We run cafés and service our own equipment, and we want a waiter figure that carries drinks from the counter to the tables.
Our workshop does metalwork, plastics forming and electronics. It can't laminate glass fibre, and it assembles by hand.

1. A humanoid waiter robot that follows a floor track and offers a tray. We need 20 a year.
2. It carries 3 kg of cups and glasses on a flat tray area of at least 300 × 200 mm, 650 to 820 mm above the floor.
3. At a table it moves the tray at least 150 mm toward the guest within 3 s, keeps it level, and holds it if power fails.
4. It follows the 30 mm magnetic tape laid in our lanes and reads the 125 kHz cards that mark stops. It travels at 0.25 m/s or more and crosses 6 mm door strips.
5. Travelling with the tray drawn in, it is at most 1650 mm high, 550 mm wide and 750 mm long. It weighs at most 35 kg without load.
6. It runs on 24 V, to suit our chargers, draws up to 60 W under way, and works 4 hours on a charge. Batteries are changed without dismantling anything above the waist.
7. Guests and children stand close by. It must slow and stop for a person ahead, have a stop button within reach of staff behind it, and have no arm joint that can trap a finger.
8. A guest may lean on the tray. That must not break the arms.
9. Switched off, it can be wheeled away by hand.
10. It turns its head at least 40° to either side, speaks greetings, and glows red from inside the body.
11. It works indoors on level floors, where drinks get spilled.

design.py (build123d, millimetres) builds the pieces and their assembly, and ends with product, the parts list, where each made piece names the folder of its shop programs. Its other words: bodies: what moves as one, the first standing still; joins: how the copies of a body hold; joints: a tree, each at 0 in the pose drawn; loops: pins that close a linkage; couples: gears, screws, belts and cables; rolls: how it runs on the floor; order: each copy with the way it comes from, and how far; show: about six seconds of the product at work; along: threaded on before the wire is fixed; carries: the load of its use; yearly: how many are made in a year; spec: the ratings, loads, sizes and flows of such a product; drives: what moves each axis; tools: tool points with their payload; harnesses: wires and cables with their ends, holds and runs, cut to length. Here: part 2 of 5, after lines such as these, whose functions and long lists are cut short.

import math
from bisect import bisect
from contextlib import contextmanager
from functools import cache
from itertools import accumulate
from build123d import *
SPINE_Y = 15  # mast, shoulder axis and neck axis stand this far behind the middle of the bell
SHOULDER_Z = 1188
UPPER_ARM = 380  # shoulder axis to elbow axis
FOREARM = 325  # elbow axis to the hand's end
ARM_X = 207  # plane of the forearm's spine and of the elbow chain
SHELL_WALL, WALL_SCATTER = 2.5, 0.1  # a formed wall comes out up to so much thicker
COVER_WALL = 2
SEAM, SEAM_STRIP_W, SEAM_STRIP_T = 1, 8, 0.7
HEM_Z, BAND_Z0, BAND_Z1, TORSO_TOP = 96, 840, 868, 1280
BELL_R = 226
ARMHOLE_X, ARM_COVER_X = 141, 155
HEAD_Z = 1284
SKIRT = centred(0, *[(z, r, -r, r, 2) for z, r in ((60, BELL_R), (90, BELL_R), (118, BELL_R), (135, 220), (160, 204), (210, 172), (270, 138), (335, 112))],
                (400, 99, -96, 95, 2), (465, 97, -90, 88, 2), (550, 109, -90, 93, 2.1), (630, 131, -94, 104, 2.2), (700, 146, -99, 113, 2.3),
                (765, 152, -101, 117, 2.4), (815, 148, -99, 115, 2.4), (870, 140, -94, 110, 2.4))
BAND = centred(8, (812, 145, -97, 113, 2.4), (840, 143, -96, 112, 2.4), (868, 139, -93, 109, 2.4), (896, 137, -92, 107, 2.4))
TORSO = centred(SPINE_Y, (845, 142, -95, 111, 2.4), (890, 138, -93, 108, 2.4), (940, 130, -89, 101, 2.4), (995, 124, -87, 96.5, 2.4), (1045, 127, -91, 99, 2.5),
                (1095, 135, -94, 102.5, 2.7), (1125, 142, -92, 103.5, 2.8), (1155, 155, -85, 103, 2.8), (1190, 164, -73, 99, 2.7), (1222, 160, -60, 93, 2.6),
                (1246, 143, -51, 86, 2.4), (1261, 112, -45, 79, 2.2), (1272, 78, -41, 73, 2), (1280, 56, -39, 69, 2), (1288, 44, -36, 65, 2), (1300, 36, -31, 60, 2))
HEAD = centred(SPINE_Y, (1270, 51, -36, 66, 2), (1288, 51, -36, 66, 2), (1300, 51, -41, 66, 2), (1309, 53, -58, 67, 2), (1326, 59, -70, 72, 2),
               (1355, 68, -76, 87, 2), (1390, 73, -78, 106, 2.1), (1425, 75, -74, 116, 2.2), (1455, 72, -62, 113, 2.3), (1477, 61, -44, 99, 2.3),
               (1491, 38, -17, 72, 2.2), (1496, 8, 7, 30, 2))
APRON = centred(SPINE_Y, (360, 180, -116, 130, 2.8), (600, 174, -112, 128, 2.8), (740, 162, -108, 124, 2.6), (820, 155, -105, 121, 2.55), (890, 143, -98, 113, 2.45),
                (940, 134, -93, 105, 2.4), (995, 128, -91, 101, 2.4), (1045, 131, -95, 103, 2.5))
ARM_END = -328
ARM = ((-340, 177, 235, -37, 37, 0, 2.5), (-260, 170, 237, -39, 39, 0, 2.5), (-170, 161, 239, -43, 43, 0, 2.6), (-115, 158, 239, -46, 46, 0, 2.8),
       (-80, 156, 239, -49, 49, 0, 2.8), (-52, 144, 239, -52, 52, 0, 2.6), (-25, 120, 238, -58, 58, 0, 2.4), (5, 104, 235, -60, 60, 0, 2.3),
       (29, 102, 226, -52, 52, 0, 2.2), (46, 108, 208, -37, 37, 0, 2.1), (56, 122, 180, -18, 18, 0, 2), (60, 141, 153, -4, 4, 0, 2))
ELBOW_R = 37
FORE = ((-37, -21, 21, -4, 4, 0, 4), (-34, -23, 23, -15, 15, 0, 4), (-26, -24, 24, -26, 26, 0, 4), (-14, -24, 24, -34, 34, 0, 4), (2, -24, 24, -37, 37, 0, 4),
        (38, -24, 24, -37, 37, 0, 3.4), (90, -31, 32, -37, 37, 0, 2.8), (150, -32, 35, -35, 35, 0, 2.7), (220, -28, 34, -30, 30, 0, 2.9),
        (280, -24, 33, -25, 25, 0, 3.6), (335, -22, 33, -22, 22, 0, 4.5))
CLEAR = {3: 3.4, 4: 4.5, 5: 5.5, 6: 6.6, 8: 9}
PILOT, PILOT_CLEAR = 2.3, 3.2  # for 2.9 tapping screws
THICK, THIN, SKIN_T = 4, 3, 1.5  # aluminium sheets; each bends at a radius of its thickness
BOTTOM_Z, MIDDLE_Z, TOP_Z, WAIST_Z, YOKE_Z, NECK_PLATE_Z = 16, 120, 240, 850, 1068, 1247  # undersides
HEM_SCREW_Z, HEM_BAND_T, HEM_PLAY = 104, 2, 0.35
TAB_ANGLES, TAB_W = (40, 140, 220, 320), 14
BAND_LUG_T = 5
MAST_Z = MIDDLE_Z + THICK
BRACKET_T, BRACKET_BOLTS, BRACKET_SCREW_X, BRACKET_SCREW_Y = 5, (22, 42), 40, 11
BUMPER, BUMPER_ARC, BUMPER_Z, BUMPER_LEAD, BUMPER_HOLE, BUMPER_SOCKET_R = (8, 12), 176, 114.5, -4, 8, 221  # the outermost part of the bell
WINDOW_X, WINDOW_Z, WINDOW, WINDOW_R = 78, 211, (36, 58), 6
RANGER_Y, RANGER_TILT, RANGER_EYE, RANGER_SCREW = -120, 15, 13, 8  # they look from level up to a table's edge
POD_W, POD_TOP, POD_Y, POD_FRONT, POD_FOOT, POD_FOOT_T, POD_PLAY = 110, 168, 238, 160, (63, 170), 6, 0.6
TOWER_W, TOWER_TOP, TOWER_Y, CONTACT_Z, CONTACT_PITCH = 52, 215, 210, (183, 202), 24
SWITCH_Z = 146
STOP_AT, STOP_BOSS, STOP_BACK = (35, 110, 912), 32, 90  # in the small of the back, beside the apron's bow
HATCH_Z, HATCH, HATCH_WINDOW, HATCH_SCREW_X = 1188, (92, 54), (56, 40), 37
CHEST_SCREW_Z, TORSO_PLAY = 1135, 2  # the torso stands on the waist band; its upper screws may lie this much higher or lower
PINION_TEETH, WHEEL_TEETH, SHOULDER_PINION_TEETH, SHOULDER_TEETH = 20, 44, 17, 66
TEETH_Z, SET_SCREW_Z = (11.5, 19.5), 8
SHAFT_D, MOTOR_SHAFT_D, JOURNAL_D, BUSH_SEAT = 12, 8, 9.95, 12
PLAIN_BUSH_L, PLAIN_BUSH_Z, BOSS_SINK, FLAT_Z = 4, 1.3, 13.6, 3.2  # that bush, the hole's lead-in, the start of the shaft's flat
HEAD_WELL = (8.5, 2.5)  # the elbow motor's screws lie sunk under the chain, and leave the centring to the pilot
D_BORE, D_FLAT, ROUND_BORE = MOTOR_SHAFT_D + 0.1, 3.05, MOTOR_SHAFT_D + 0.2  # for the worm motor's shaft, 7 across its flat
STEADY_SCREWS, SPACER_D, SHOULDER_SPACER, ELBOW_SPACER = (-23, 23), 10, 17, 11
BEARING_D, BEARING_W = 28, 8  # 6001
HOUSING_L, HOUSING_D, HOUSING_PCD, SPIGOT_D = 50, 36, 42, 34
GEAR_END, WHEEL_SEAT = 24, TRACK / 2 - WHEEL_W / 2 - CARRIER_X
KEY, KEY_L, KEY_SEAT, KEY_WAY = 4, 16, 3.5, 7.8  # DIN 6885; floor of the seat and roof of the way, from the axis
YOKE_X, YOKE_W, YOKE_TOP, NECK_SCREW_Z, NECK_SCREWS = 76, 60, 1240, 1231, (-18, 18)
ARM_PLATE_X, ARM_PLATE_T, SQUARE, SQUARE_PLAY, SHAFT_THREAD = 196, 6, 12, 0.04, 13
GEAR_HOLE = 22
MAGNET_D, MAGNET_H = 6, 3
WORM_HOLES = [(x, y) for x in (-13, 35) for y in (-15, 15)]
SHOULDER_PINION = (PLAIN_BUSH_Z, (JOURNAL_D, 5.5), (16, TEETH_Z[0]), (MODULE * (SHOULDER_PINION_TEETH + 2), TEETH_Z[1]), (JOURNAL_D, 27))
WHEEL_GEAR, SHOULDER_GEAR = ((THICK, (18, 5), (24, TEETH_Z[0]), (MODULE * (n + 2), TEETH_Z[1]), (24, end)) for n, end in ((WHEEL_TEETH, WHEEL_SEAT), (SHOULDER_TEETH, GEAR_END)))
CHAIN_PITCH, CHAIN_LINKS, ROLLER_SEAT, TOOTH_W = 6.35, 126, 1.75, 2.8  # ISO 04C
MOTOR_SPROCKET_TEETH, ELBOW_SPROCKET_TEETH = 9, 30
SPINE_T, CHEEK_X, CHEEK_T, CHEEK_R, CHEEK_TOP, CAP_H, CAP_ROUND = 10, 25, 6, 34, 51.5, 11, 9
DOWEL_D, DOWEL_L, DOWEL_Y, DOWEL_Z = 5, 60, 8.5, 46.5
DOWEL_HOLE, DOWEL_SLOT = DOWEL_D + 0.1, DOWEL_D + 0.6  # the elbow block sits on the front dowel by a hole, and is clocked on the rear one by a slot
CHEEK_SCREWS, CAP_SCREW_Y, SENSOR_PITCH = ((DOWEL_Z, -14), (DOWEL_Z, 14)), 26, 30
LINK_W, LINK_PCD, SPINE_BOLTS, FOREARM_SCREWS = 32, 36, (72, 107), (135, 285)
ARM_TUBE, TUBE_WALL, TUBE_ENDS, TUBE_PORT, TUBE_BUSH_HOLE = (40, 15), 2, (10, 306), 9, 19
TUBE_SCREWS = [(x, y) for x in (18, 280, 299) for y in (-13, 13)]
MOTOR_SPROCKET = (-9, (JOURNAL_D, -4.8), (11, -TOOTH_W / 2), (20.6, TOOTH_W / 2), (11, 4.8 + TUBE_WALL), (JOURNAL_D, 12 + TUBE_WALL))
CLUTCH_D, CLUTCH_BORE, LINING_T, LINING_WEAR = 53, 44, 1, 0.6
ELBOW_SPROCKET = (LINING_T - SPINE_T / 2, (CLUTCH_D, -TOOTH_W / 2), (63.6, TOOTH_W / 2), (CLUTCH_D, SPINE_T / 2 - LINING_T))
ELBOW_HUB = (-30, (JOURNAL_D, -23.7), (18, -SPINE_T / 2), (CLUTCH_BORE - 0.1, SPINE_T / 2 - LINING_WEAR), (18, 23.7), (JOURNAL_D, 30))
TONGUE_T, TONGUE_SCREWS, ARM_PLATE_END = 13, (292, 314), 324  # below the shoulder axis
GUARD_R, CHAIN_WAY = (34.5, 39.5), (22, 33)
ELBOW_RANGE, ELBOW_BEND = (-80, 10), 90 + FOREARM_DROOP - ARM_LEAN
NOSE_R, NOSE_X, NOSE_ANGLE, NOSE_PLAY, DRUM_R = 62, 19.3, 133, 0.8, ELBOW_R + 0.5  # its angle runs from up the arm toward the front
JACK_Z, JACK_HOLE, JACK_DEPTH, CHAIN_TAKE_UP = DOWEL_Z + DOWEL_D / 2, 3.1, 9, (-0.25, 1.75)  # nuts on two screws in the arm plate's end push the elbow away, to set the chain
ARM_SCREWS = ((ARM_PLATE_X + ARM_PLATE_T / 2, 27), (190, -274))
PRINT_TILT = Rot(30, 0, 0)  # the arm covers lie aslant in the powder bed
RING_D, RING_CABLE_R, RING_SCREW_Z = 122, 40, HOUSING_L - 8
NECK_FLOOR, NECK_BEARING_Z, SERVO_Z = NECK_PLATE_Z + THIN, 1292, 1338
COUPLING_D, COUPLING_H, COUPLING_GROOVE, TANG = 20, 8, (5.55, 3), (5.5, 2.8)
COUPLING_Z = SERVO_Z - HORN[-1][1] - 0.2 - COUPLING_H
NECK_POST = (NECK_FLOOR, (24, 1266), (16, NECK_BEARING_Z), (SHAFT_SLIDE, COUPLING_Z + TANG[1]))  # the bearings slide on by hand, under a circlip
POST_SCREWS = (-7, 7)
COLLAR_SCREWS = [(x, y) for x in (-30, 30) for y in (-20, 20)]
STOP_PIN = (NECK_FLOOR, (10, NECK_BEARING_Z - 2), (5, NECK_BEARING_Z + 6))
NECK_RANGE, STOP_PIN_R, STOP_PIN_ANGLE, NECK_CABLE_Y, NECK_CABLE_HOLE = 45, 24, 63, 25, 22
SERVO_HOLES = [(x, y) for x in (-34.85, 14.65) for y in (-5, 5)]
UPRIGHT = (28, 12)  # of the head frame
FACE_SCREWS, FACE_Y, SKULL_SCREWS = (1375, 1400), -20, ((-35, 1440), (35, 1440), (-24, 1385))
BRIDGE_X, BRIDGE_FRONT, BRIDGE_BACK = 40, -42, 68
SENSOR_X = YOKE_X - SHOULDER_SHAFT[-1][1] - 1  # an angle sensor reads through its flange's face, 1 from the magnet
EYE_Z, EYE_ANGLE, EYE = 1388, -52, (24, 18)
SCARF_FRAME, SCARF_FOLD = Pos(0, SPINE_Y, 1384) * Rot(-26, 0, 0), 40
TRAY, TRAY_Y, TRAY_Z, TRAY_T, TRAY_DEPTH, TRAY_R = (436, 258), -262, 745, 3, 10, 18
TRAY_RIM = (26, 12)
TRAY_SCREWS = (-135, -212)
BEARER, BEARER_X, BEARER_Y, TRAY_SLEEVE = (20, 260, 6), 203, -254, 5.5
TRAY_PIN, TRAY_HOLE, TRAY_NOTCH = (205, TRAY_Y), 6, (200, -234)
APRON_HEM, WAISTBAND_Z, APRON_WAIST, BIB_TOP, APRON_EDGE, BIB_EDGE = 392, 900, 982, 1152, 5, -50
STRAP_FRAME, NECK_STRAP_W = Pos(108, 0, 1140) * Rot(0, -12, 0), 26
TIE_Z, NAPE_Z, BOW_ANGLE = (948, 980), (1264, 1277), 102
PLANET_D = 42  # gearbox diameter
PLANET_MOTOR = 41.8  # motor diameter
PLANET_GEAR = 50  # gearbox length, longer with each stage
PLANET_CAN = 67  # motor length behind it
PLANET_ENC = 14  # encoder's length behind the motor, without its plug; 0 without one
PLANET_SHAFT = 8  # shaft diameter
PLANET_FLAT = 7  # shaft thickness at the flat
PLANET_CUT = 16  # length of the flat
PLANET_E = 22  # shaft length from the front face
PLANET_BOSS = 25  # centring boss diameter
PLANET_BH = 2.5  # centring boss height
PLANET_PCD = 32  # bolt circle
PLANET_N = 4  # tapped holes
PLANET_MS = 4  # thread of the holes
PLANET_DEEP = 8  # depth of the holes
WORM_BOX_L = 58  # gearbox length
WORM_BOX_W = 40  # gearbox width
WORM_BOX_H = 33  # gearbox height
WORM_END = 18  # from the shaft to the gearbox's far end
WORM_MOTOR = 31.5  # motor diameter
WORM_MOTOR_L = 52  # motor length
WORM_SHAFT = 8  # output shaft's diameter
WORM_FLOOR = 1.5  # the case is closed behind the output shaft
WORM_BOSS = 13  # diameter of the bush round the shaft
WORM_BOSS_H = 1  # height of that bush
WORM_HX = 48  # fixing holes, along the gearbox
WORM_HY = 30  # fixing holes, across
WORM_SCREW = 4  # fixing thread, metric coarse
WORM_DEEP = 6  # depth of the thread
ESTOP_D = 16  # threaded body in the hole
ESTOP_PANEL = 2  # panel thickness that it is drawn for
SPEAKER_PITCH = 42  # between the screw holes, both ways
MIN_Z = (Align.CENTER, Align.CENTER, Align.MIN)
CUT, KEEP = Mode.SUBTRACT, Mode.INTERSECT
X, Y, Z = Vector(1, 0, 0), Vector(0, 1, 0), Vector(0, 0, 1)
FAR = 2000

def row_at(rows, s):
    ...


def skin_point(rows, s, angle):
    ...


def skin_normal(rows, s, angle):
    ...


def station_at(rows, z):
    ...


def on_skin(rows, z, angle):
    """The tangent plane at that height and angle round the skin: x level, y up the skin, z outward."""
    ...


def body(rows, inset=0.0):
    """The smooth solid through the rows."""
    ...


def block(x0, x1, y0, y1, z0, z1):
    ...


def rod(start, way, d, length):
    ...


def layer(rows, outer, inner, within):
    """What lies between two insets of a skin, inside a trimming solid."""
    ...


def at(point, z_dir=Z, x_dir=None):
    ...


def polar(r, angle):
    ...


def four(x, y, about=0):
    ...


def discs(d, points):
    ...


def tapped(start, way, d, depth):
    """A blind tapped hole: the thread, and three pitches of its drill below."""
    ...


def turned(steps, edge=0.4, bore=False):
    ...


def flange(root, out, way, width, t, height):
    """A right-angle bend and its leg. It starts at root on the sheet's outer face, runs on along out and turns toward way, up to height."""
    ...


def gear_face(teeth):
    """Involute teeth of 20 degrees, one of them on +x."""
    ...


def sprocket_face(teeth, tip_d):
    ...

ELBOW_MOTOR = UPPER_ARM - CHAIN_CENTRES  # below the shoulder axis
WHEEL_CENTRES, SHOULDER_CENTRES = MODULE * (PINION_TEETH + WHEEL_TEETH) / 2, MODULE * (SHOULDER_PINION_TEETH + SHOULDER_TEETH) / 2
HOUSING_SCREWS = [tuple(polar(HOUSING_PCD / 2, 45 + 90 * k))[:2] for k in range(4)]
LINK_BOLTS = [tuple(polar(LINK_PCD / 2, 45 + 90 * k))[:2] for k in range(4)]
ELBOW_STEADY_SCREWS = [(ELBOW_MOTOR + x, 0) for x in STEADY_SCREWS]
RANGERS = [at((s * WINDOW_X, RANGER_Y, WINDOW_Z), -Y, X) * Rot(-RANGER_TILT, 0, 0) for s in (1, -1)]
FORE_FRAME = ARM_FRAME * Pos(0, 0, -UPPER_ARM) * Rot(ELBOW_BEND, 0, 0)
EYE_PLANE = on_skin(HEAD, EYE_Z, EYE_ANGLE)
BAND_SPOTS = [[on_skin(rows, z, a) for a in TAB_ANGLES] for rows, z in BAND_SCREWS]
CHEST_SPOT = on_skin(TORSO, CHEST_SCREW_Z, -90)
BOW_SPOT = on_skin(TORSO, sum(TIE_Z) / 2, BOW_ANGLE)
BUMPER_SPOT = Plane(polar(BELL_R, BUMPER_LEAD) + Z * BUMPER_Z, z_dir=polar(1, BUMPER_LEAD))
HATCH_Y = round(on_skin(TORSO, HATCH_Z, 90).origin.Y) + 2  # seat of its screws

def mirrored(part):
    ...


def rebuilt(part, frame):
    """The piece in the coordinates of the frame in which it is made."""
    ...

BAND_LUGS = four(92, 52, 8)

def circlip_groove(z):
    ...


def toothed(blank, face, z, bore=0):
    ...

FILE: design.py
def d_bore(face=0):
    """For the shaft of a worm motor whose face lies at that height: round up to the flat, then a D."""
    return (rod(-Z * 50, Z, D_BORE, 100) & block(-D_BORE, D_FLAT, -D_BORE, D_BORE, -50, 50)) + rod(Z * face, Z, ROUND_BORE, FLAT_Z)


def make_shoulder_pinion():
    with BuildPart() as pinion:
        add(toothed(SHOULDER_PINION, gear_face(SHOULDER_PINION_TEETH), TEETH_Z))
        add(d_bore(), mode=CUT)
    return pinion.part


def make_shaft_steady():
    """Bears the outer of the two journals of a pinion or sprocket, so that the worm motor's shaft gives it torque only."""
    with BuildPart() as steady:
        with BuildSketch():
            Circle(11)
            SlotCenterToCenter(2 * STEADY_SCREWS[1], SPACER_D + 3)
            add(discs(BUSH_SEAT, [(0, 0)]) + discs(CLEAR[4], [(x, 0) for x in STEADY_SCREWS]), mode=CUT)
        extrude(amount=THICK)
    return steady.part


def make_shoulder_spacer():
    return sleeve(SPACER_D, CLEAR[4], 0, SHOULDER_SPACER)


def make_elbow_spacer():
    return sleeve(SPACER_D, CLEAR[4], 0, ELBOW_SPACER)


def make_wheel_gear():
    with BuildPart() as gear:
        add(toothed(WHEEL_GEAR, gear_face(WHEEL_TEETH), TEETH_Z, SHAFT_D))
        add(block(0, KEY_WAY, -KEY / 2, KEY / 2, 0, WHEEL_SEAT), mode=CUT)
    return gear.part


def make_shoulder_gear():
    with BuildPart() as gear:
        add(toothed(SHOULDER_GEAR, gear_face(SHOULDER_TEETH), TEETH_Z, SHAFT_D))
        add(block(0, KEY_WAY, -KEY / 2, KEY / 2, 0, GEAR_END), mode=CUT)
        with PolarLocations(29, 6):
            Hole(GEAR_HOLE / 2)
    return gear.part


def boss_sink():
    return Solid.make_cone(BOSS_SINK / 2, BOSS_SINK / 4, BOSS_SINK / 4)


def make_shoulder_yoke():
    axis = SHOULDER_Z - YOKE_Z
    holes = [(SPIGOT_D, 0, axis), (WORM_BOSS, 0, axis - SHOULDER_CENTRES), *((CLEAR[4], y, axis - x) for x, y in HOUSING_SCREWS),
             *((CLEAR[4], y, axis - SHOULDER_CENTRES - x) for x, y in WORM_HOLES), *((4, y, NECK_SCREW_Z - YOKE_Z) for y in NECK_SCREWS),
             *((4, y, axis - SHOULDER_CENTRES) for y in STEADY_SCREWS)]
    with BuildPart() as yoke:
        with BuildSketch():
            Rectangle(2 * (YOKE_X - 2 * THICK), YOKE_W)
            add(discs(CLEAR[5], four(BRACKET_SCREW_X, BRACKET_SCREW_Y)), mode=CUT)
        extrude(amount=THICK)
        for s in (1, -1):
            add(flange((s * (YOKE_X - 2 * THICK), 0, 0), s * X, Z, YOKE_W, THICK, YOKE_TOP - YOKE_Z))
        add([rod((-YOKE_X, y, z), X, d, 2 * YOKE_X) for d, y, z in holes], mode=CUT)
        add([at((s * YOKE_X, 0, axis - SHOULDER_CENTRES), -s * X) * boss_sink() for s in (1, -1)], mode=CUT)
    return yoke.part


# ---------------------------------------------------------------- arms
def make_shoulder_ring():
    """Translucent: the chest light shines through it. z runs outward from the yoke."""
    inner, outer = ARMHOLE_X + 0.5 - YOKE_X, ARM_COVER_X - 1 - YOKE_X
    with BuildPart() as ring:
        add(turned((HOUSING_L - 16, (HOUSING_D + 14, inner), (RING_D, outer)), 1))
        add(turned((HOUSING_L - 16, (HOUSING_D + 0.2, HOUSING_L), (26, inner + 2.5), (RING_D - 6, outer)), bore=True), mode=CUT)
        add(rod((0, 0, RING_SCREW_Z), -X, PILOT, HOUSING_D), mode=CUT)
        with Locations((0, RING_CABLE_R), (0, -RING_CABLE_R)):
            Hole(12)  # cable ways
    return ring.part


def make_arm_plate():
    """x runs down the arm from the shoulder axis"""
    ear = -ARM_SCREWS[0][1]
    with BuildPart() as plate:
        with BuildSketch() as shape:
            half = [(ear - 6, 5), (ear + 6, 5), (-8, 23), (ELBOW_MOTOR + 45, 23), (ELBOW_MOTOR + 100, ARM_TUBE[0] / 2), (ARM_PLATE_END, ARM_TUBE[0] / 2)]
            Polygon(*[(x, -y) for x, y in half], *half[::-1], align=None)
            fillet(shape.vertices(), 3)
            Rectangle(SQUARE, SQUARE, mode=CUT)
            add(discs(WORM_BOSS, [(ELBOW_MOTOR, 0)]) + discs(5, [(x, 0) for x in TONGUE_SCREWS]) + discs(4, ELBOW_STEADY_SCREWS + TUBE_SCREWS), mode=CUT)
            with Locations((125, 0), (238, 0)):
                SlotOverall(70, 20, mode=CUT)
        extrude(amount=ARM_PLATE_T)
        with Locations(*[(ELBOW_MOTOR + x, y, ARM_PLATE_T) for x, y in WORM_HOLES]):
            CounterBoreHole(CLEAR[4] / 2, HEAD_WELL[0] / 2, HEAD_WELL[1])
        add(rod((ear, -10, ARM_PLATE_T / 2), Y, PILOT_CLEAR, 20), mode=CUT)
        add(Pos(ELBOW_MOTOR, 0) * boss_sink(), mode=CUT)
        add([rod((ARM_PLATE_END, s * DOWEL_Y, ARM_PLATE_T / 2), -X, JACK_HOLE, JACK_DEPTH) for s in (1, -1)], mode=CUT)
    return plate.part


def make_arm_tube():
    """x runs down the arm from the shoulder axis. The screws bear on the inner wall, and go in through ports in the outer one"""
    with BuildPart() as tube:
        with BuildSketch(Plane.YZ.offset(TUBE_ENDS[0])):
            Rectangle(*ARM_TUBE)
            Rectangle(*(size - 2 * TUBE_WALL for size in ARM_TUBE), mode=CUT)
        extrude(amount=TUBE_ENDS[1] - TUBE_ENDS[0])
        for x, y in TUBE_SCREWS + ELBOW_STEADY_SCREWS:
            add([rod((x, y, 0), -Z, CLEAR[4], ARM_TUBE[1]), rod((x, y, 0), Z, TUBE_PORT, ARM_TUBE[1])], mode=CUT)
        add(rod(X * ELBOW_MOTOR, -Z, TUBE_BUSH_HOLE, ARM_TUBE[1]), mode=CUT)
    return tube.part


def make_motor_sprocket():
    with BuildPart() as sprocket:
        add(toothed(MOTOR_SPROCKET, sprocket_face(MOTOR_SPROCKET_TEETH, MOTOR_SPROCKET[3][0] + 0.4), (-TOOTH_W / 2, TOOTH_W / 2)))
        add(d_bore(ARM_PLATE_X - ARM_X), mode=CUT)
    return sprocket.part


def make_elbow_sprocket():
    """A ring that turns on the hub when the clutch slips"""
    return toothed(ELBOW_SPROCKET, sprocket_face(ELBOW_SPROCKET_TEETH, ELBOW_SPROCKET[2][0] + 0.4), (-TOOTH_W / 2, TOOTH_W / 2), CLUTCH_BORE)


def make_clutch_lining():
    return sleeve(CLUTCH_D, CLUTCH_BORE + 0.2, 0, LINING_T)


def make_elbow_hub():
    """Its two journals are the elbow's axle. The clutch's screws are set in its threads; their nuts lock them and clamp the inner link to it, so the sensor reads true after a slip"""
    with BuildPart() as hub:
        add(turned(ELBOW_HUB))
        with Locations(*LINK_BOLTS):
            Hole(2)
        add(rod((0, 0, ELBOW_HUB[-1][1]), -Z, MAGNET_D + 0.1, MAGNET_H), mode=CUT)
    return hub.part


def take_up_slot(start, way, d, length):
    with BuildPart(mode=Mode.PRIVATE) as slot:
        with BuildSketch(Plane(Vector(start) + Z * (sum(CHAIN_TAKE_UP) / 2), Z, way)):
            SlotCenterToCenter(CHAIN_TAKE_UP[1] - CHAIN_TAKE_UP[0], d)
        extrude(amount=length)
    return slot.part


@cache
def make_left_elbow_block():
    """About the elbow axis, z up the arm: the dark bridge between the cheeks, its tongue for the arm plate, the guard all round the chain, and the nose."""
    low, face = ELBOW_R + 2, ARM_PLATE_X - ARM_X
    ear_x, ear_z = ARM_SCREWS[1][0] - ARM_X, UPPER_ARM + ARM_SCREWS[1][1]
    guard, raised = SPINE_T / 2 - 0.7, Rot(ELBOW_BEND - ELBOW_RANGE[1], 0, 0)
    with BuildSketch() as nose:
        Circle(NOSE_R)
        Polygon((0, 0), *(polar(FAR, 90 + a) for a in (0, NOSE_ANGLE)), align=None, mode=KEEP)
        Rectangle(FAR, 2 * CHEEK_TOP, mode=KEEP)
    with BuildPart() as flanks:
        with BuildSketch(Plane.YZ.offset(guard)):
            add(nose.sketch)
            Circle(DRUM_R + NOSE_PLAY, mode=CUT)
        extrude(amount=NOSE_X - guard)
        add(raised * block(guard, SPINE_T / 2 + THIN + NOSE_PLAY, -FAR, LINK_W / 2 + 2, 0, FAR), mode=CUT)  # the link's slot
        mirror(about=Plane.YZ)
    with BuildPart() as bridge:
        with BuildSketch(Plane.XY.offset(low)):
            RectangleRounded(2 * CHEEK_X, 2 * ELBOW_R + 1, 16)
        extrude(amount=CHEEK_TOP - low)
        split(bisect_by=Plane.XY.rotated((-15, 0, 0)).offset(ELBOW_R + 1))  # room for the raised forearm
        with BuildSketch(Plane.YZ):
            add(nose.sketch)
            Circle(GUARD_R[1])
            Circle(GUARD_R[0], mode=CUT)
            way = [(GUARD_R[0], 0), (CHAIN_WAY[1], low + 1), (CHAIN_WAY[1], CHEEK_TOP)]
            Polygon(*way, *[(-y, z) for y, z in way[::-1]], align=None, mode=CUT)
            Polygon((GUARD_R[0], 0), (GUARD_R[1], 0), (GUARD_R[1], low + 4), (ELBOW_R, CHEEK_TOP - 1), (CHAIN_WAY[1], low + 1), align=None)
        extrude(amount=guard, both=True)
        add(flanks.part)
        add([block(face - TONGUE_T, face, -16, 16, low + 6, ear_z - 8), block(face - TONGUE_T, face, -5, 5, ear_z - 9, ear_z + 6)])
        add([rod((face + ARM_PLATE_T / 2, s * DOWEL_Y, CHEEK_TOP), Z, 8, 7) for s in (1, -1)], mode=CUT)  # room for the jack screws' nuts
        with BuildSketch(Plane.XY.offset(JACK_Z)):  # keeps their heads from turning
            with Locations(*[(face + ARM_PLATE_T / 2, s * DOWEL_Y) for s in (1, -1)]):
                RegularPolygon(3.35, 6, rotation=30)
        extrude(amount=CHEEK_TOP - JACK_Z, both=True, mode=CUT)
        with BuildSketch(Plane.YZ):
            with Locations((-DOWEL_Y, DOWEL_Z)):
                Circle(DOWEL_HOLE / 2)
            with Locations((DOWEL_Y, DOWEL_Z)):
                SlotOverall(DOWEL_SLOT, DOWEL_HOLE)
        extrude(amount=CHEEK_X, both=True, mode=CUT)
        add([block(-5.2, 5.2, s * CHAIN_WAY[0], s * CHAIN_WAY[1], low - 2, CHEEK_TOP) for s in (1, -1)], mode=CUT)  # chain ways
        add(block(CHEEK_X - 12, CHEEK_X, -4, 4, low + 1.5, CHEEK_TOP), mode=CUT)  # sensor cable
        add([take_up_slot((face, 0, UPPER_ARM - z), -X, CLEAR[5], TONGUE_T) for z in TONGUE_SCREWS], mode=CUT)
        add([rod((s * CHEEK_X, y, z), -s * X, PILOT, 12) for z, y in CHEEK_SCREWS for s in (1, -1)], mode=CUT)
        add(take_up_slot((ear_x, -5, ear_z), Y, PILOT_CLEAR, 10), mode=CUT)
    return bridge.part


def make_right_elbow_block():
    return mirrored(make_left_elbow_block())


def make_elbow_cheek():
    with BuildPart() as cheek:
        with BuildSketch() as shape:
            Circle(CHEEK_R)
            Rectangle(CHEEK_TOP, 38, align=(Align.MIN, Align.CENTER))
            fillet(shape.vertices().group_by(Axis.X)[-1], 3)
            with Locations((CHEEK_TOP, 0)):
                SlotOverall(68, 8, mode=CUT)  # sensor cable
            add(discs(BUSH_SEAT, [(0, 0)]) + discs(PILOT_CLEAR, CHEEK_SCREWS) + discs(DOWEL_D, [(DOWEL_Z, s * DOWEL_Y) for s in (1, -1)]), mode=CUT)
            add(discs(3, [(0, s * y) for s in (1, -1) for y in (SENSOR_PITCH / 2, CAP_SCREW_Y)]), mode=CUT)
        extrude(amount=CHEEK_T)
    return cheek.part


def make_elbow_cap():
    with BuildPart() as cap:
        Cylinder(CHEEK_R, CAP_H, align=MIN_Z)
        fillet(cap.edges().group_by(Axis.Z)[-1], CAP_ROUND)
        with BuildSketch():
            RectangleRounded(CHEEK_TOP, 38, 3, align=(Align.MIN, Align.CENTER))
        extrude(amount=6)
        with BuildPart(mode=CUT) as room:
            Cylinder(CHEEK_R - COVER_WALL, CAP_H - COVER_WALL, align=MIN_Z)
            fillet(room.edges().group_by(Axis.Z)[-1], CAP_ROUND - COVER_WALL)
            add(block(0, CHEEK_TOP - 1.5, -17, 17, 0, 6 - COVER_WALL))
            add([rod((0, s * CAP_SCREW_Y, 0), Z, 9.5, CAP_H) for s in (1, -1)], mode=CUT)
        for s in (1, -1):
            add([rod((0, s * CAP_SCREW_Y, 0), Z, CLEAR[3], 3), rod((0, s * CAP_SCREW_Y, 3), Z, 6.4, CAP_H)], mode=CUT)
    return cap.part


def make_forearm_link():
    """A pair of them grips the sprocket and joins it to the spine, round the chain"""
    with BuildPart() as link:
        with BuildSketch():
            Circle(CLUTCH_D / 2)
            RectangleRounded(SPINE_BOLTS[1] + 10, LINK_W, 8, align=(Align.MIN, Align.CENTER))
            Circle(9.15, mode=CUT)
            add(discs(4.2, [*LINK_BOLTS, *((x, 0) for x in SPINE_BOLTS)]), mode=CUT)
        extrude(amount=THIN)
    return link.part


def along_forearm(y, z):
    """A point of the product's side view, as (along the forearm, above its middle)."""
    p = (FORE_FRAME.inverse() * Pos(0, y, z)).position
    return Vector(p.Z, p.Y)


def make_forearm_spine():
    """The dark strip between the covers. Its level foot carries the tray."""
    top = lambda x: Vector(x, row_at(FORE, station_at(FORE, x))[4])
    under = lambda x: Vector(x, -top(x).Y)
    sole, nose = TRAY_Z - TRAY_T + TRAY_SLEEVE, NOSE_R + NOSE_PLAY
    corner = Vector(math.sqrt(nose ** 2 - ELBOW_R ** 2), ELBOW_R)
    heel, toe = along_forearm(TRAY_SCREWS[0] + 10, sole), along_forearm(TRAY_SCREWS[1] - 10, sole)
    up = along_forearm(0, 1) - along_forearm(0, 0)
    with BuildPart() as spine:
        with BuildSketch(Plane.XY.offset(-SPINE_T / 2)):
            with BuildLine():
                Line(under(90), (corner.X, -ELBOW_R))
                ThreePointArc((corner.X, -ELBOW_R), (nose, 0), corner)
                Line(corner, top(90))
                ThreePointArc(top(90), top(155), top(220))
                ThreePointArc(top(220), top(275), top(FOREARM))
                Polyline(top(FOREARM), (FOREARM, toe.Y), toe, heel, under(205))
                ThreePointArc(under(205), under(150), under(90))
            make_face()
            with Locations((178, 0)):
                SlotOverall(60, 32, mode=CUT)
            add(discs(4.2, [(x, 0) for x in SPINE_BOLTS]) + discs(PILOT_CLEAR, [(x, 0) for x in FOREARM_SCREWS]), mode=CUT)
        extrude(amount=SPINE_T)
        add([tapped(along_forearm(y, sole), up, 4, 15) for y in TRAY_SCREWS], mode=CUT)
    return spine.part


def screw_bosses(rows, within, starts, way, d=9.5):
    """Bosses that run from the given points along way into a cover's wall."""
    with BuildPart(mode=Mode.PRIVATE) as bosses:
        add([rod(p, way, d, within) for p in starts])
        add(body(rows, COVER_WALL / 2), mode=KEEP)
    return bosses.part


def pilots(starts, way):
    return [rod(p, way, PILOT, 9) for p in starts]


def screw_wells(starts, way):
    """Clearance holes under a floor of 3, and wells for the heads out through the wall."""
    return [rod(p, way, PILOT_CLEAR, 3) + rod(Vector(p) + way * 3, way, 6.5, 120) for p in starts]


SHOULDER_SLOT = (163, 222, -25, -15, 8, 80)


def arm_cover(side):
    starts = [(x, side * 5, z) for x, z in ARM_SCREWS]
    with BuildPart() as cover:
        add(layer(ARM, 0, COVER_WALL, block(ARM_COVER_X, FAR, side * 0.2, side * FAR, ARM_END, FAR)))
        add(block(*SHOULDER_SLOT), mode=CUT)
        add(screw_bosses(ARM, 70, starts, side * Y))
        add(screw_wells(starts, Y) if side > 0 else pilots(starts, -Y), mode=CUT)  # screwed from behind
    return rebuilt(cover.part, PRINT_TILT)


@cache
def make_left_arm_front():
    return arm_cover(-1)


@cache
def make_left_arm_rear():
    return arm_cover(1)


def make_right_arm_front():
    return mirrored(make_left_arm_front())


def make_right_arm_rear():
    return mirrored(make_left_arm_rear())


def make_left_shoulder_strip():
    """The dark inlay ahead of the shoulder's crown."""
    return layer(ARM, 0, COVER_WALL, block(*SHOULDER_SLOT))


def make_right_shoulder_strip():
    return mirrored(make_left_shoulder_strip())


def nose_way(wall, half):
    """The room that the elbow block's nose sweeps through the forearm, grown by a wall."""
    ring = rod(-X * half, X, 2 * (NOSE_R + NOSE_PLAY + wall), 2 * half) - rod(-X * half, X, 2 * (DRUM_R - wall), 2 * half)
    return ring & block(-FAR, FAR, -FAR, FAR, -wall, FAR)


def forearm_cover(side):
    starts = [(side * SPINE_T / 2, 0, z) for z in FOREARM_SCREWS]
    with BuildPart() as cover:
        add(body(FORE))
        add(block(side * SPINE_T / 2, side * FAR, -FAR, FAR, -FAR, FOREARM), mode=KEEP)
        add((body(FORE, COVER_WALL) & block(-FAR, FAR, -FAR, FAR, -FAR, FOREARM - COVER_WALL)) - nose_way(COVER_WALL, 50), mode=CUT)
        add(nose_way(0, NOSE_X + NOSE_PLAY), mode=CUT)
        add(block(0, side * (SPINE_T / 2 + THIN + 0.4), -LINK_W / 2 - 0.4, LINK_W / 2 + 0.4, 0, SPINE_BOLTS[0]), mode=CUT)  # the link passes here
        add(screw_bosses(FORE, 50, starts, side * X))
        add(pilots(starts, X) if side > 0 else screw_wells(starts, -X), mode=CUT)
        add(rod((0, 0, 0), side * X, 18.6, 50), mode=CUT)
    return cover.part


def make_forearm_outer():
    return forearm_cover(1)


@cache
def make_left_forearm_inner():
    with BuildPart() as cover:
        add(forearm_cover(-1))
        with BuildPart() as thumb:  # lies over the tray's edge
            add(block(-40, -21.5, -17, -3, FOREARM - 30, FOREARM - 3))
            fillet(thumb.edges().filter_by(lambda e: e.center().X < -22), 4)
    return cover.part


def make_right_forearm_inner():
    return mirrored(make_left_forearm_inner())


# ---------------------------------------------------------------- tray
def tray_dish(grown):
    """The hollow of the tray under its rim's top, or that hollow grown by a wall. Its sides slope at 45 degrees."""
    shift = grown * math.tan(math.radians(22.5))
    with BuildPart(mode=Mode.PRIVATE) as dish:
        for depth in (0, TRAY_DEPTH):
            with BuildSketch(Plane.XY.offset(-depth - grown)):
                RectangleRounded(*(size - 2 * (rim + depth - shift) for size, rim in zip(TRAY, TRAY_RIM)), 24 - depth + shift)
        loft(ruled=True)
        fillet(dish.edges().group_by(Axis.Z)[0], 5 + grown)
    return dish.part


def make_tray():
    with BuildPart() as tray:
        with BuildSketch() as shape:
            half = [(TRAY[0] / 2, -TRAY[1] / 2), (TRAY[0] / 2, TRAY_NOTCH[1] - TRAY_Y), (TRAY_NOTCH[0], TRAY_NOTCH[1] - TRAY_Y), (TRAY_NOTCH[0], TRAY[1] / 2)]
            Polygon(*half, *[(-x, y) for x, y in half[::-1]], align=None)  # narrower under the hands
            fillet(shape.vertices().sort_by(Axis.Y)[2:], 6)
            fillet(shape.vertices().group_by(Axis.Y)[0], TRAY_R)
            add(discs(TRAY_HOLE, [(TRAY_PIN[0], 0)]), mode=CUT)
            with Locations((-TRAY_PIN[0], 0)):
                SlotOverall(TRAY_HOLE + 4, TRAY_HOLE, mode=CUT)
        extrude(amount=-TRAY_T)
        add(tray_dish(TRAY_T))
        add(tray_dish(0), mode=CUT)
    return tray.part


def make_tray_bearer():
    with BuildPart() as bearer:
        Box(*BEARER)
        with Locations(*[(ARM_X - BEARER_X, y - BEARER_Y) for y in TRAY_SCREWS]):
            Hole(CLEAR[4] / 2)
        with Locations((TRAY_PIN[0] - BEARER_X, TRAY_PIN[1] - BEARER_Y)):
            Hole(1.5)
    return bearer.part


def make_tray_sleeve():
    """The bearer is screwed tight to the hand through it, once and for all"""
    return sleeve(SPACER_D, CLEAR[4], 0, TRAY_SLEEVE)


# ---------------------------------------------------------------- body shells
def window_face(x, z, size, grown=0.0):
    with BuildSketch(mode=Mode.PRIVATE) as window:
        with Locations((x, z)):
            RectangleRounded(size[0] + 2 * grown, size[1] + 2 * grown, WINDOW_R + grown)
    return window.face()


def pod_face(grown=0.0):
    low, wide, narrow = MAST_Z - grown, POD_W / 2 + grown, TOWER_W / 2 + grown
    half = [(wide, low), (wide, POD_TOP + grown), (narrow, POD_TOP + grown), (narrow, TOWER_TOP + grown)]
    with BuildSketch(mode=Mode.PRIVATE) as pod:
        Polygon(*half, *[(-x, z) for x, z in half[::-1]], align=None)
        fillet(pod.vertices(), WINDOW_R)
    return pod.face()


def through(face, y0, y1):
    """A face drawn in (x, z), run from y0 to y1."""
    return Solid.extrude(Plane.XZ.offset(-y0) * face, Y * (y1 - y0))

def make_skirt_front():
    with BuildPart() as shell:
        add(layer(SKIRT, 0, SHELL_WALL, block(-FAR, FAR, -SEAM / 2, -FAR, HEM_Z, BAND_Z0)))
        add([through(window_face(s * WINDOW_X, WINDOW_Z, WINDOW), 0, -FAR) for s in (1, -1)], mode=CUT)
        add([rod(p.origin + p.z_dir, -p.z_dir, CLEAR[4], 6) for p in skirt_screws(-1)], mode=CUT)
        add(rod(BUMPER_SPOT.offset(1).origin, -BUMPER_SPOT.z_dir, BUMPER_HOLE, 6), mode=CUT)
    return shell.part


def make_skirt_rear():
    with BuildPart() as shell:
        add(layer(SKIRT, 0, SHELL_WALL, block(-FAR, FAR, SEAM / 2, FAR, HEM_Z, BAND_Z0)))
        add(through(pod_face(POD_PLAY), 0, FAR), mode=CUT)
        add([rod(p.origin + p.z_dir, -p.z_dir, CLEAR[4], 6) for p in skirt_screws(1)], mode=CUT)
    return shell.part


def seam_strip(rows, span):
    """An H strip as it lies in a skin's left seam, about the seam's plane."""
    low, high = (station_at(rows, z) for z in span)
    run = [low + (high - low) * k / 40 for k in range(41)]

    def band(outer, inner, width):
        edges = [[skin_point(rows, s, 0) - skin_normal(rows, s, 0) * inset for s in run] for inset in (outer, inner)]
        a, b = ([Vector(p.X, -width / 2, p.Z) for p in points] for points in edges)
        return Solid.extrude(Face(Wire([Edge.make_spline(a), Edge.make_line(a[-1], b[-1]), Edge.make_spline(b), Edge.make_line(b[0], a[0])])), Y * width)

    outside, inside = -2 * WALL_SCATTER, SHELL_WALL + 3 * WALL_SCATTER
    with BuildPart() as strip:
        add([band(outside - SEAM_STRIP_T, outside, SEAM_STRIP_W), band(inside, inside + SEAM_STRIP_T, SEAM_STRIP_W)])
        add(band(outside - SEAM_STRIP_T / 2, inside + SEAM_STRIP_T / 2, SEAM))
    return strip.part


def skirt_screws(side):
    hem = [Plane(polar(BELL_R + HEM_PLAY, a) + Z * HEM_SCREW_Z, z_dir=polar(1, a)) for a in TAB_ANGLES]
    return [p for p in hem + BAND_SPOTS[0] if p.origin.Y * side > 0]


def torso_screws(side):
    return [p for p in BAND_SPOTS[1] + [CHEST_SPOT] if p.origin.Y * side > 0]


def torso_half(side):
    with BuildPart() as shell:
        add(layer(TORSO, 0, SHELL_WALL, block(-ARMHOLE_X, ARMHOLE_X, SPINE_Y + side * SEAM / 2, side * FAR, BAND_Z1, TORSO_TOP)))
        add([rod(p.origin + p.z_dir, -p.z_dir, CLEAR[4], 6) for p in torso_screws(side)[:2]], mode=CUT)
    return shell.part


def chest_slot():
    with BuildSketch(mode=Mode.PRIVATE) as slot:
        with Locations((0, CHEST_SCREW_Z)):
            SlotCenterToCenter(2 * TORSO_PLAY, CLEAR[4] + 0.3, rotation=90)
    return slot.face()


def stop_window():
    return discs(STOP_BOSS + 2, [STOP_AT[::2]])[0]


def make_torso_front():
    with BuildPart() as shell:
        add(torso_half(-1))
        add(through(chest_slot(), 0, -FAR), mode=CUT)
    return shell.part


def make_torso_rear():
    with BuildPart() as shell:
        add(torso_half(1))
        add([through(face, SPINE_Y, FAR) for face in (window_face(0, HATCH_Z, HATCH_WINDOW), stop_window())], mode=CUT)
        add([rod((s * HATCH_SCREW_X, SPINE_Y, HATCH_Z), Y, 3 + 2 * TORSO_PLAY, 200) for s in (1, -1)], mode=CUT)
    return shell.part


def make_back_hatch():
    with BuildPart() as hatch:
        add(layer(TORSO, -3, -2 * WALL_SCATTER, through(window_face(0, HATCH_Z, HATCH), SPINE_Y, FAR)))
        with BuildSketch(Plane.XZ):  # sound slots
            with Locations((0, HATCH_Z)), GridLocations(0, 6, 1, 6):
                SlotOverall(48, 2)
        extrude(amount=-200, mode=CUT)
        add(screw_wells([(s * HATCH_SCREW_X, HATCH_Y - 3, HATCH_Z) for s in (1, -1)], Y), mode=CUT)
    return hatch.part


def make_waist_band():
    """The bright ring between the shells, with a spigot into each. An upstand carries the stop button, so the shell comes off without wires."""
    slab = lambda z0, z1: block(-FAR, FAR, -FAR, FAR, z0, z1)
    with BuildPart() as band:
        add(body(BAND) & slab(BAND_Z0 + 0.3, BAND_Z1 - 0.3))
        add(body(SKIRT, SHELL_WALL + 0.15) & slab(BAND_Z0 - 18, BAND_Z0 + 0.3))
        add(body(TORSO, SHELL_WALL + 0.15) & slab(BAND_Z1 - 0.3, BAND_Z1 + 18))
        with BuildPart(mode=CUT):
            add(body(BAND, 10))
            with BuildSketch(Plane.XY.offset(WAIST_Z + THICK)):
                for x, y in BAND_LUGS:
                    SlotCenterPoint((x + math.copysign(30, x), y), (x, y), 16)
            extrude(amount=BAND_LUG_T, mode=CUT)
        add([rod((x, y, WAIST_Z), Z, CLEAR[4], 10) for x, y in BAND_LUGS], mode=CUT)
        (x, y, z), half = STOP_AT, STOP_BOSS / 2 + 5
        add(body(TORSO, SHELL_WALL + 0.6) & block(x - half, x + half, STOP_BACK, FAR, BAND_Z1, z + half))
        add(rod(STOP_AT, -Y, STOP_BOSS, y - STOP_BACK))
        add([rod((x, y - ESTOP_PANEL, z), -Y, STOP_BOSS - 4, y - STOP_BACK), rod(STOP_AT, -Y, ESTOP_D + 0.2, ESTOP_PANEL)], mode=CUT)
        add([rod(p.origin, -p.z_dir, 5, 16) for spots in BAND_SPOTS for p in spots], mode=CUT)
    return band.part


@cache
def make_left_sensor_bezel():
    """Glued into its window from inside; it comes off with the shell, and leaves the front battery's way free."""
    ahead = lambda z: RANGERS[0] * block(-100, 100, -100, 100, z, 100)
    window = lambda grown: through(window_face(WINDOW_X, WINDOW_Z, WINDOW, grown), 0, -FAR)
    with BuildPart() as bezel:
        add(window(-0.6) & ahead(0))
        add(body(SKIRT, -1.5), mode=KEEP)
        add(layer(SKIRT, SHELL_WALL + 0.15, SHELL_WALL + 2, window(4)))
        add(window(-4) & ahead(6), mode=CUT)
        add([RANGERS[0] * rod((0, s * RANGER_EYE, 0), Z, 16.6, 13) for s in (1, -1)], mode=CUT)
        add([RANGERS[0] * rod((s * RANGER_SCREW, 0, 0), Z, PILOT, 6) for s in (1, -1)], mode=CUT)
    return bezel.part


def make_right_sensor_bezel():
    return mirrored(make_left_sensor_bezel())


def make_rear_pod():
    """Holds the charging contacts and the main switch."""
    with BuildPart() as pod:
        add(through(pod_face(), POD_FRONT, TOWER_Y))
        box = (0, (MAST_Z + POD_TOP) / 2, (POD_W, POD_TOP - MAST_Z))
        add(through(window_face(*box), TOWER_Y, POD_Y))
        add(block(-POD_FOOT[0] - 7, POD_FOOT[0] + 7, POD_FRONT, POD_FOOT[1] + 8, MAST_Z, MAST_Z + POD_FOOT_T))
        add(through(pod_face(-2.5), POD_FRONT, TOWER_Y - 2.5), mode=CUT)
        add(through(window_face(*box, -2.5), POD_FRONT, POD_Y - 3), mode=CUT)
        add(rod((0, POD_Y - 1, SWITCH_Z), -Y, 24, 3), mode=CUT)  # the switch's wings catch here
        add(rod((0, POD_Y, SWITCH_Z), -Y, 20.3, 3), mode=CUT)
        add([rod((s * CONTACT_PITCH / 2, TOWER_Y, z), -Y, CLEAR[3], 3) for s in (1, -1) for z in CONTACT_Z], mode=CUT)
        add([rod((s * POD_FOOT[0], POD_FOOT[1], MAST_Z), Z, CLEAR[4], POD_FOOT_T) for s in (1, -1)], mode=CUT)
    return pod.part


def make_charging_contact():
    with BuildPart() as contact:
        with BuildSketch():
            SlotOverall(38, 10)
            add(discs(3, [(s * CONTACT_PITCH / 2, 0) for s in (1, -1)]), mode=CUT)
        extrude(amount=THICK)
    return contact.part


# ---------------------------------------------------------------- neck and head
STOP_PINS = [polar(STOP_PIN_R, -90 + s * STOP_PIN_ANGLE) for s in (1, -1)]
NECK_FEET = [*((x, 0) for x in POST_SCREWS), *((p.X, p.Y) for p in STOP_PINS)]


def make_neck_plate():
    with BuildPart() as plate:
        with BuildSketch():
            Rectangle(2 * (YOKE_X - THIN), YOKE_W)
            Circle(40)
            add(discs(CLEAR[4], NECK_FEET) + discs(CLEAR[3], COLLAR_SCREWS) + discs(NECK_CABLE_HOLE, [(0, NECK_CABLE_Y)]), mode=CUT)
        extrude(amount=THIN)
        for s in (1, -1):
            add(flange((s * (YOKE_X - THIN), 0, THIN), s * X, -Z, YOKE_W, THIN, NECK_FLOOR - NECK_SCREW_Z + 8))
        add([rod((-100, y, NECK_SCREW_Z - NECK_PLATE_Z), X, CLEAR[4], 200) for y in NECK_SCREWS], mode=CUT)
    return plate.part


def make_chest_bridge():
    """Hangs under the neck plate; holds the shoulder sensors, speaker and chest light, and steadies the torso shells"""
    low = SHOULDER_Z - 30
    with BuildPart() as bridge:
        add([rod((s * HATCH_SCREW_X, BRIDGE_BACK - 6, HATCH_Z), Y, 13, 60) for s in (1, -1)])
        add(rod(CHEST_SPOT.origin, -CHEST_SPOT.z_dir, 12, 54))
        add(body(TORSO, SHELL_WALL + 0.15), mode=KEEP)
        with BuildSketch(Plane.YZ):
            Polygon((BRIDGE_FRONT, low), (BRIDGE_BACK, low), (BRIDGE_BACK, SHOULDER_Z + 30), (SPINE_Y + 27, NECK_PLATE_Z), (SPINE_Y - 27, NECK_PLATE_Z),
                    (BRIDGE_FRONT, SHOULDER_Z + 20), align=None)
        extrude(amount=BRIDGE_X, both=True)
        add(block(4 - BRIDGE_X, BRIDGE_X - 4, BRIDGE_FRONT + 3, BRIDGE_BACK - 6, low, FAR), mode=CUT)
        add(block(-9, 9, BRIDGE_FRONT, BRIDGE_FRONT + 7, CHEST_SCREW_Z - 20, SHOULDER_Z))
        add([block(x - math.copysign(5, x), math.copysign(BRIDGE_X, x), SPINE_Y + y - 5, SPINE_Y + y + 5, NECK_PLATE_Z - 10, NECK_PLATE_Z) for x, y in COLLAR_SCREWS])
        add([rod((x, y, SHOULDER_Z), X * x, 7, SENSOR_X - 3 - BRIDGE_X) for x, y in four(BRIDGE_X, SENSOR_PITCH / 2, SPINE_Y)])
        add([rod((x, SPINE_Y + y, NECK_PLATE_Z), -Z, PILOT, 10) for x, y in COLLAR_SCREWS], mode=CUT)
        add([rod((-SENSOR_X, SPINE_Y + s * SENSOR_PITCH / 2, SHOULDER_Z), X, PILOT, 2 * SENSOR_X) for s in (1, -1)], mode=CUT)
        add([rod((0, BRIDGE_BACK, HATCH_Z), -Y, 48, 6), *(rod((x, BRIDGE_BACK, z), -Y, PILOT, 6) for x, z in four(SPEAKER_PITCH / 2, SPEAKER_PITCH / 2, HATCH_Z))], mode=CUT)
        add([rod((s * HATCH_SCREW_X, HATCH_Y, HATCH_Z), -Y, PILOT, 15) for s in (1, -1)], mode=CUT)
        add(rod(CHEST_SPOT.origin, -CHEST_SPOT.z_dir, 5, 11), mode=CUT)
    return bridge.part


def make_neck_collar():
    """It stands free in the torso's opening, and is the dark line between neck and torso."""
    with BuildPart() as collar:
        add(turned((NECK_FLOOR, (98, HEAD_Z - 0.8))))
        add(turned((NECK_FLOOR, (NECK_POST[1][0] + 0.4, NECK_FLOOR + 3), (92, HEAD_Z - 0.8)), bore=True), mode=CUT)
        add(rod((0, NECK_CABLE_Y, NECK_PLATE_Z - 1), Z, NECK_CABLE_HOLE - 0.6, THIN + 1))  # lines the plate's hole for the head's harness
        add([rod(p + Z * NECK_FLOOR, Z, STOP_PIN[1][0] + 1, 3) for p in STOP_PINS], mode=CUT)
        add([rod((0, NECK_CABLE_Y, NECK_PLATE_Z - 1), Z, 18.6, 10), *(rod((x, y, NECK_FLOOR), Z, PILOT_CLEAR, 3) for x, y in COLLAR_SCREWS)], mode=CUT)
    return collar.part


def make_stop_pin():
    with BuildPart() as pin:
        add(turned(STOP_PIN))
        add(tapped(Z * NECK_FLOOR, Z, 4, 10), mode=CUT)
    return pin.part


def make_neck_post():
    with BuildPart() as post:
        add(turned(NECK_POST))
        add([circlip_groove(NECK_BEARING_Z + 2 * BEARING_W), *(tapped((x, 0, NECK_FLOOR), Z, 4, 10) for x in POST_SCREWS)], mode=CUT)
        add([block(s * TANG[0] / 2, s * SHAFT_D, -SHAFT_D, SHAFT_D, COUPLING_Z, SERVO_Z) for s in (1, -1)], mode=CUT)
    return post.part


def make_coupling_disc():
    """Passes the servo's torque to the post, and no side load"""
    width, depth = COUPLING_GROOVE
    with BuildPart() as disc:
        Cylinder(COUPLING_D / 2, COUPLING_H, align=MIN_Z)
        Box(width, 2 * COUPLING_D, 2 * depth, mode=CUT)
        with Locations((0, 0, COUPLING_H)):
            Box(2 * COUPLING_D, width, 2 * depth, mode=CUT)
    return disc.part


def make_head_frame():
    """Turns on the neck post; carries the servo and the face"""
    seat, ears, front, half = NECK_BEARING_Z + 2 * BEARING_W, SERVO_Z - 2.5, FACE_Y - SPINE_Y, UPRIGHT[0] / 2
    with BuildPart() as frame:
        add(rod((0, 0, NECK_BEARING_Z), Z, 38, 2 * BEARING_W + 3))
        add([block(-39, 20, -10, 10, seat - 5, seat + 3), block(-39, -31, -10, 10, seat, ears), block(11.5, 20, -10, 10, seat, ears)])
        add(block(-4, 4, front, 0, NECK_BEARING_Z, seat + 3))  # meets the stop pins
        add([block(-half, half, front, front + UPRIGHT[1], seat, FACE_SCREWS[1] + 8), block(-half, half, front, 0, STOP_PIN[-1][1] + 2, seat + 3)])
        add(turned((NECK_BEARING_Z, (BEARING_D + 0.2, seat), (22, seat + 3)), bore=True), mode=CUT)  # the bearings are bedded in epoxy
        add(pilots([(x, y, ears) for x, y in SERVO_HOLES], -Z), mode=CUT)
        add([rod((0, front, z), Y, PILOT_CLEAR, UPRIGHT[1]) for z in FACE_SCREWS], mode=CUT)
    return frame.part


CAMERA_AT = EYE_PLANE.origin + Y * 11


def eye_face(grown=0.0):
    with BuildSketch(mode=Mode.PRIVATE) as eye:
        SlotOverall(EYE[0] + 2 * grown, EYE[1] + 2 * grown, rotation=30)
    return eye.face()


def make_face_shell():
    mounts, joints = [(0, FACE_Y, z) for z in FACE_SCREWS], [(x, SPINE_Y, z) for x, z in SKULL_SCREWS]
    brow = [on_skin(HEAD, z, a) for z, a in ((1372, -120), (1391, -107), (1404, -93), (1411, -78))]
    with BuildPart() as face:
        add(layer(HEAD, 0, COVER_WALL, block(-FAR, FAR, SPINE_Y - 0.15, -FAR, HEAD_Z, FAR)))
        add(screw_bosses(HEAD, 110, joints, -Y))
        add(screw_bosses(HEAD, 110, mounts, -Y, 16))
        add(rod(CAMERA_AT + Y * 14, -Y, 30, 50) & body(HEAD, COVER_WALL / 2))
        add(pilots(mounts + joints, -Y), mode=CUT)
        add(Solid.extrude(EYE_PLANE.offset(-3) * eye_face(0.2), EYE_PLANE.z_dir * 6), mode=CUT)
        add(rod(CAMERA_AT, Y, 14.2, 20) + rod(CAMERA_AT, -Y, 10, 12), mode=CUT)  # camera seat
        with BuildLine() as crease:
            Spline(*[p.origin + p.z_dir * lift for p, lift in zip(brow, (3.4, 2.2, 2.2, 3.4))])
        with BuildSketch(Plane(crease.line @ 0, z_dir=crease.line % 0)):
            Circle(3)
        sweep(path=crease.line, mode=CUT)
    return face.part


def make_skull():
    joints = [(x, SPINE_Y, z) for x, z in SKULL_SCREWS]
    with BuildPart() as skull:
        add(layer(HEAD, 0, COVER_WALL, block(-FAR, FAR, SPINE_Y + 0.15, FAR, HEAD_Z, FAR)))
        add(screw_bosses(HEAD, 120, joints, Y))
        add(screw_wells(joints, Y), mode=CUT)
    return skull.part


def make_eye():
    """Smoked acrylic: the camera sees through it."""
    with BuildPart() as eye:
        extrude(eye_face(), amount=3)
    return eye.part


# ---------------------------------------------------------------- clothes
def make_headscarf():
    return rebuilt(layer(HEAD, -3, 0, SCARF_FRAME * block(-200, 200, -200, 200, 0, 200)), SCARF_FRAME)


def make_scarf_fold():
    return rebuilt(layer(HEAD, -5, -3, SCARF_FRAME * block(-200, 200, -200, 200, 0, SCARF_FOLD)), SCARF_FRAME)


def make_scarf_tail():
    with BuildPart() as tail:
        with BuildSketch() as shape:
            Polygon((-26, 6), (-26, -18), (0, -44), (26, -18), (26, 6), align=None)
            fillet(shape.vertices(), 4)
        extrude(amount=2)
    return tail.part


def make_apron_skirt():
    return layer(APRON, 0, 1, block(-FAR, FAR, APRON_EDGE, -FAR, APRON_HEM, APRON_WAIST))


def make_apron_waistband():
    return layer(APRON, -1, 0, block(-FAR, FAR, BIB_EDGE, -FAR, WAISTBAND_Z, APRON_WAIST))


def make_apron_bib():
    return layer(TORSO, -3, -2, block(-FAR, FAR, BIB_EDGE, -FAR, APRON_WAIST - 15, BIB_TOP))


@cache
def neck_strap():
    return layer(TORSO, -2, 0, STRAP_FRAME * block(-NECK_STRAP_W / 2, NECK_STRAP_W / 2, SPINE_Y, -FAR, 0, 200))


def make_left_neck_strap():
    return rebuilt(neck_strap(), STRAP_FRAME)


def make_right_neck_strap():
    return mirrored(make_left_neck_strap())


def make_nape_strap():
    return layer(TORSO, -2, 0, block(-FAR, FAR, SPINE_Y, FAR, *NAPE_Z))


def waist_tie(side):
    """From the apron's edge to the bow."""
    return layer(TORSO, -3, 0, block(BOW_SPOT.origin.X + side / 2, side * FAR, -5, FAR, *TIE_Z))


def make_left_waist_tie():
    return waist_tie(1)


def make_right_waist_tie():
    return waist_tie(-1)


def bow(span, tail):
    """Two loops and two tails of a tied band, pressed flat."""
    with BuildPart() as knot:
        with BuildSketch() as shape:
            half = [(0.12, 0.1), (0.9, 0.32), (1, -0.2), (0.24, -0.12), (0.6, -tail), (0.26, -tail - 0.1)]
            Polygon(*[(-x * span, y * span) for x, y in half], (0, -0.25 * span), *[(x * span, y * span) for x, y in half[::-1]], align=None)
            fillet(shape.vertices(), span / 25)
        extrude(amount=3)
    return knot.part


def make_apron_bow():
    return bow(70, 0.9)


def make_scarf_knot():
    return bow(46, 1.1)


def make_round_badge():
    with BuildPart() as badge:
        Cylinder(37, 2, align=MIN_Z)
    return badge.part


def make_name_badge():
    with BuildPart() as badge:
        with BuildSketch():
            RectangleRounded(68, 32, 2)
        extrude(amount=3.5)
        with BuildSketch(badge.faces().sort_by(Axis.Z)[-1]):  # the window for the name card
            with Locations((0, -4)):
                RectangleRounded(58, 15, 1)
        extrude(amount=-2, mode=CUT)
    return badge.part


# ---------------------------------------------------------------- catalogue units
def make_planet_gearbox():
    with BuildPart() as box:
        with Locations((0, 0, -PLANET_GEAR / 2)):
            Cylinder(PLANET_D / 2, PLANET_GEAR)
        chamfer(box.edges(), 0.4)
        with BuildSketch(Plane.XY.offset(-PLANET_DEEP - 1), Plane.XY.offset(2 - PLANET_GEAR)):
            Circle(PLANET_D / 2)
            Circle(PLANET_D / 2 - 0.4, mode=Mode.SUBTRACT)
        extrude(amount=0.5, mode=Mode.SUBTRACT)  # joints of front cover, ring gear and motor flange
        with Locations((0, 0, PLANET_BH / 2)):
            Cylinder(PLANET_BOSS / 2, PLANET_BH)
        with PolarLocations(PLANET_PCD / 2, PLANET_N, 45):
            Cylinder(PLANET_MS / 2, 2 * PLANET_DEEP, mode=Mode.SUBTRACT)
        Cylinder(PLANET_SHAFT / 2 + 0.1, 2 * PLANET_DEEP, mode=Mode.SUBTRACT)
    return box.part


def make_planet_motor():
    end = -PLANET_GEAR - PLANET_CAN
    with BuildPart() as motor:
        with Locations((0, 0, end + PLANET_CAN / 2)):
            Cylinder(PLANET_MOTOR / 2, PLANET_CAN)
        fillet(motor.edges().group_by(Axis.Z)[0], PLANET_MOTOR * 0.03)
        with Locations((0, 0, end + PLANET_CAN * 0.45)):
            Cylinder(PLANET_MOTOR / 2 + 0.08, PLANET_CAN * 0.6)  # flux ring rolled round the can
        if PLANET_ENC:
            with Locations((0, 0, end - PLANET_ENC / 2)):
                Cylinder(PLANET_MOTOR * 0.45, PLANET_ENC)  # encoder under its cap
            with Locations((0, -PLANET_MOTOR * 0.2, end - PLANET_ENC - 2)):
                Box(15, 5, 5)  # six-way plug
            with Locations((0, -PLANET_MOTOR * 0.2, end - PLANET_ENC - 3)):
                Box(13, 3.6, 4, mode=Mode.SUBTRACT)
        else:
            with Locations((0, 0, end - 1)):
                Cylinder(PLANET_MOTOR * 0.16, 2)  # rear bearing
            with Locations((PLANET_MOTOR * 0.33, 0, end - 2.5), (-PLANET_MOTOR * 0.33, 0, end - 2.5)):
                Box(0.5, PLANET_MOTOR * 0.09, 7)  # terminals
    return motor.part


def make_planet_shaft():
    with BuildPart() as shaft:
        with Locations((0, 0, (PLANET_E - PLANET_DEEP) / 2)):
            Cylinder(PLANET_SHAFT / 2, PLANET_E + PLANET_DEEP)
        chamfer(shaft.edges().group_by(Axis.Z)[-1], 0.4)
        with Locations((PLANET_FLAT, 0, PLANET_E - PLANET_CUT / 2)):
            Box(PLANET_SHAFT, PLANET_SHAFT, PLANET_CUT, mode=Mode.SUBTRACT)  # the flat
    return shaft.part


def make_worm_gearbox():
    mid = WORM_END - WORM_BOX_L / 2
    with BuildPart() as gearbox:
        with Locations((mid, 0, -WORM_BOX_H / 2)):
            Box(WORM_BOX_L, WORM_BOX_W, WORM_BOX_H)
        fillet(gearbox.edges().filter_by(Axis.Z), 3)
        with BuildSketch(Plane.XY.offset(-2)):
            with Locations((mid, 0)):
                RectangleRounded(WORM_BOX_L, WORM_BOX_W, 3)
                RectangleRounded(WORM_BOX_L - 0.8, WORM_BOX_W - 0.8, 2.6, mode=Mode.SUBTRACT)
        extrude(amount=-0.4, mode=Mode.SUBTRACT)  # the joint under the cover plate
        with Locations((0, 0, WORM_BOSS_H / 2)):
            Cylinder(WORM_BOSS / 2, WORM_BOSS_H)
        Cylinder(WORM_SHAFT / 2 + 0.05, 2 * (WORM_BOX_H - WORM_FLOOR + 0.1), mode=Mode.SUBTRACT)
        with Locations(*[(mid + x * WORM_HX / 2, y * WORM_HY / 2, -WORM_DEEP / 2) for x in (-1, 1) for y in (-1, 1)]):
            Cylinder(WORM_SCREW / 2, WORM_DEEP, mode=Mode.SUBTRACT)
    return gearbox.part


def make_worm_motor():
    back = WORM_END - WORM_BOX_L - WORM_MOTOR_L
    with BuildPart() as motor:
        with Locations(Location((back + WORM_MOTOR_L / 2, 0, -WORM_BOX_H / 2), (0, 90, 0))):
            Cylinder(WORM_MOTOR / 2, WORM_MOTOR_L)
        fillet(motor.faces().sort_by(Axis.X)[0].edges(), 1.5)
        with Locations(Location((back - 1.2, 0, -WORM_BOX_H / 2), (0, 90, 0))):
            Cylinder(WORM_MOTOR * 0.2, 2.4)  # the rear bearing
    return motor.part


def make_worm_tags():
    back = WORM_END - WORM_BOX_L - WORM_MOTOR_L
    with BuildPart() as tags:
        with Locations((back - 4, WORM_MOTOR * 0.33, -WORM_BOX_H / 2), (back - 4, -WORM_MOTOR * 0.33, -WORM_BOX_H / 2)):
            Box(8, 0.5, 2.8)
            Cylinder(0.6, 3, rotation=(90, 0, 0), mode=Mode.SUBTRACT)
    return tags.part
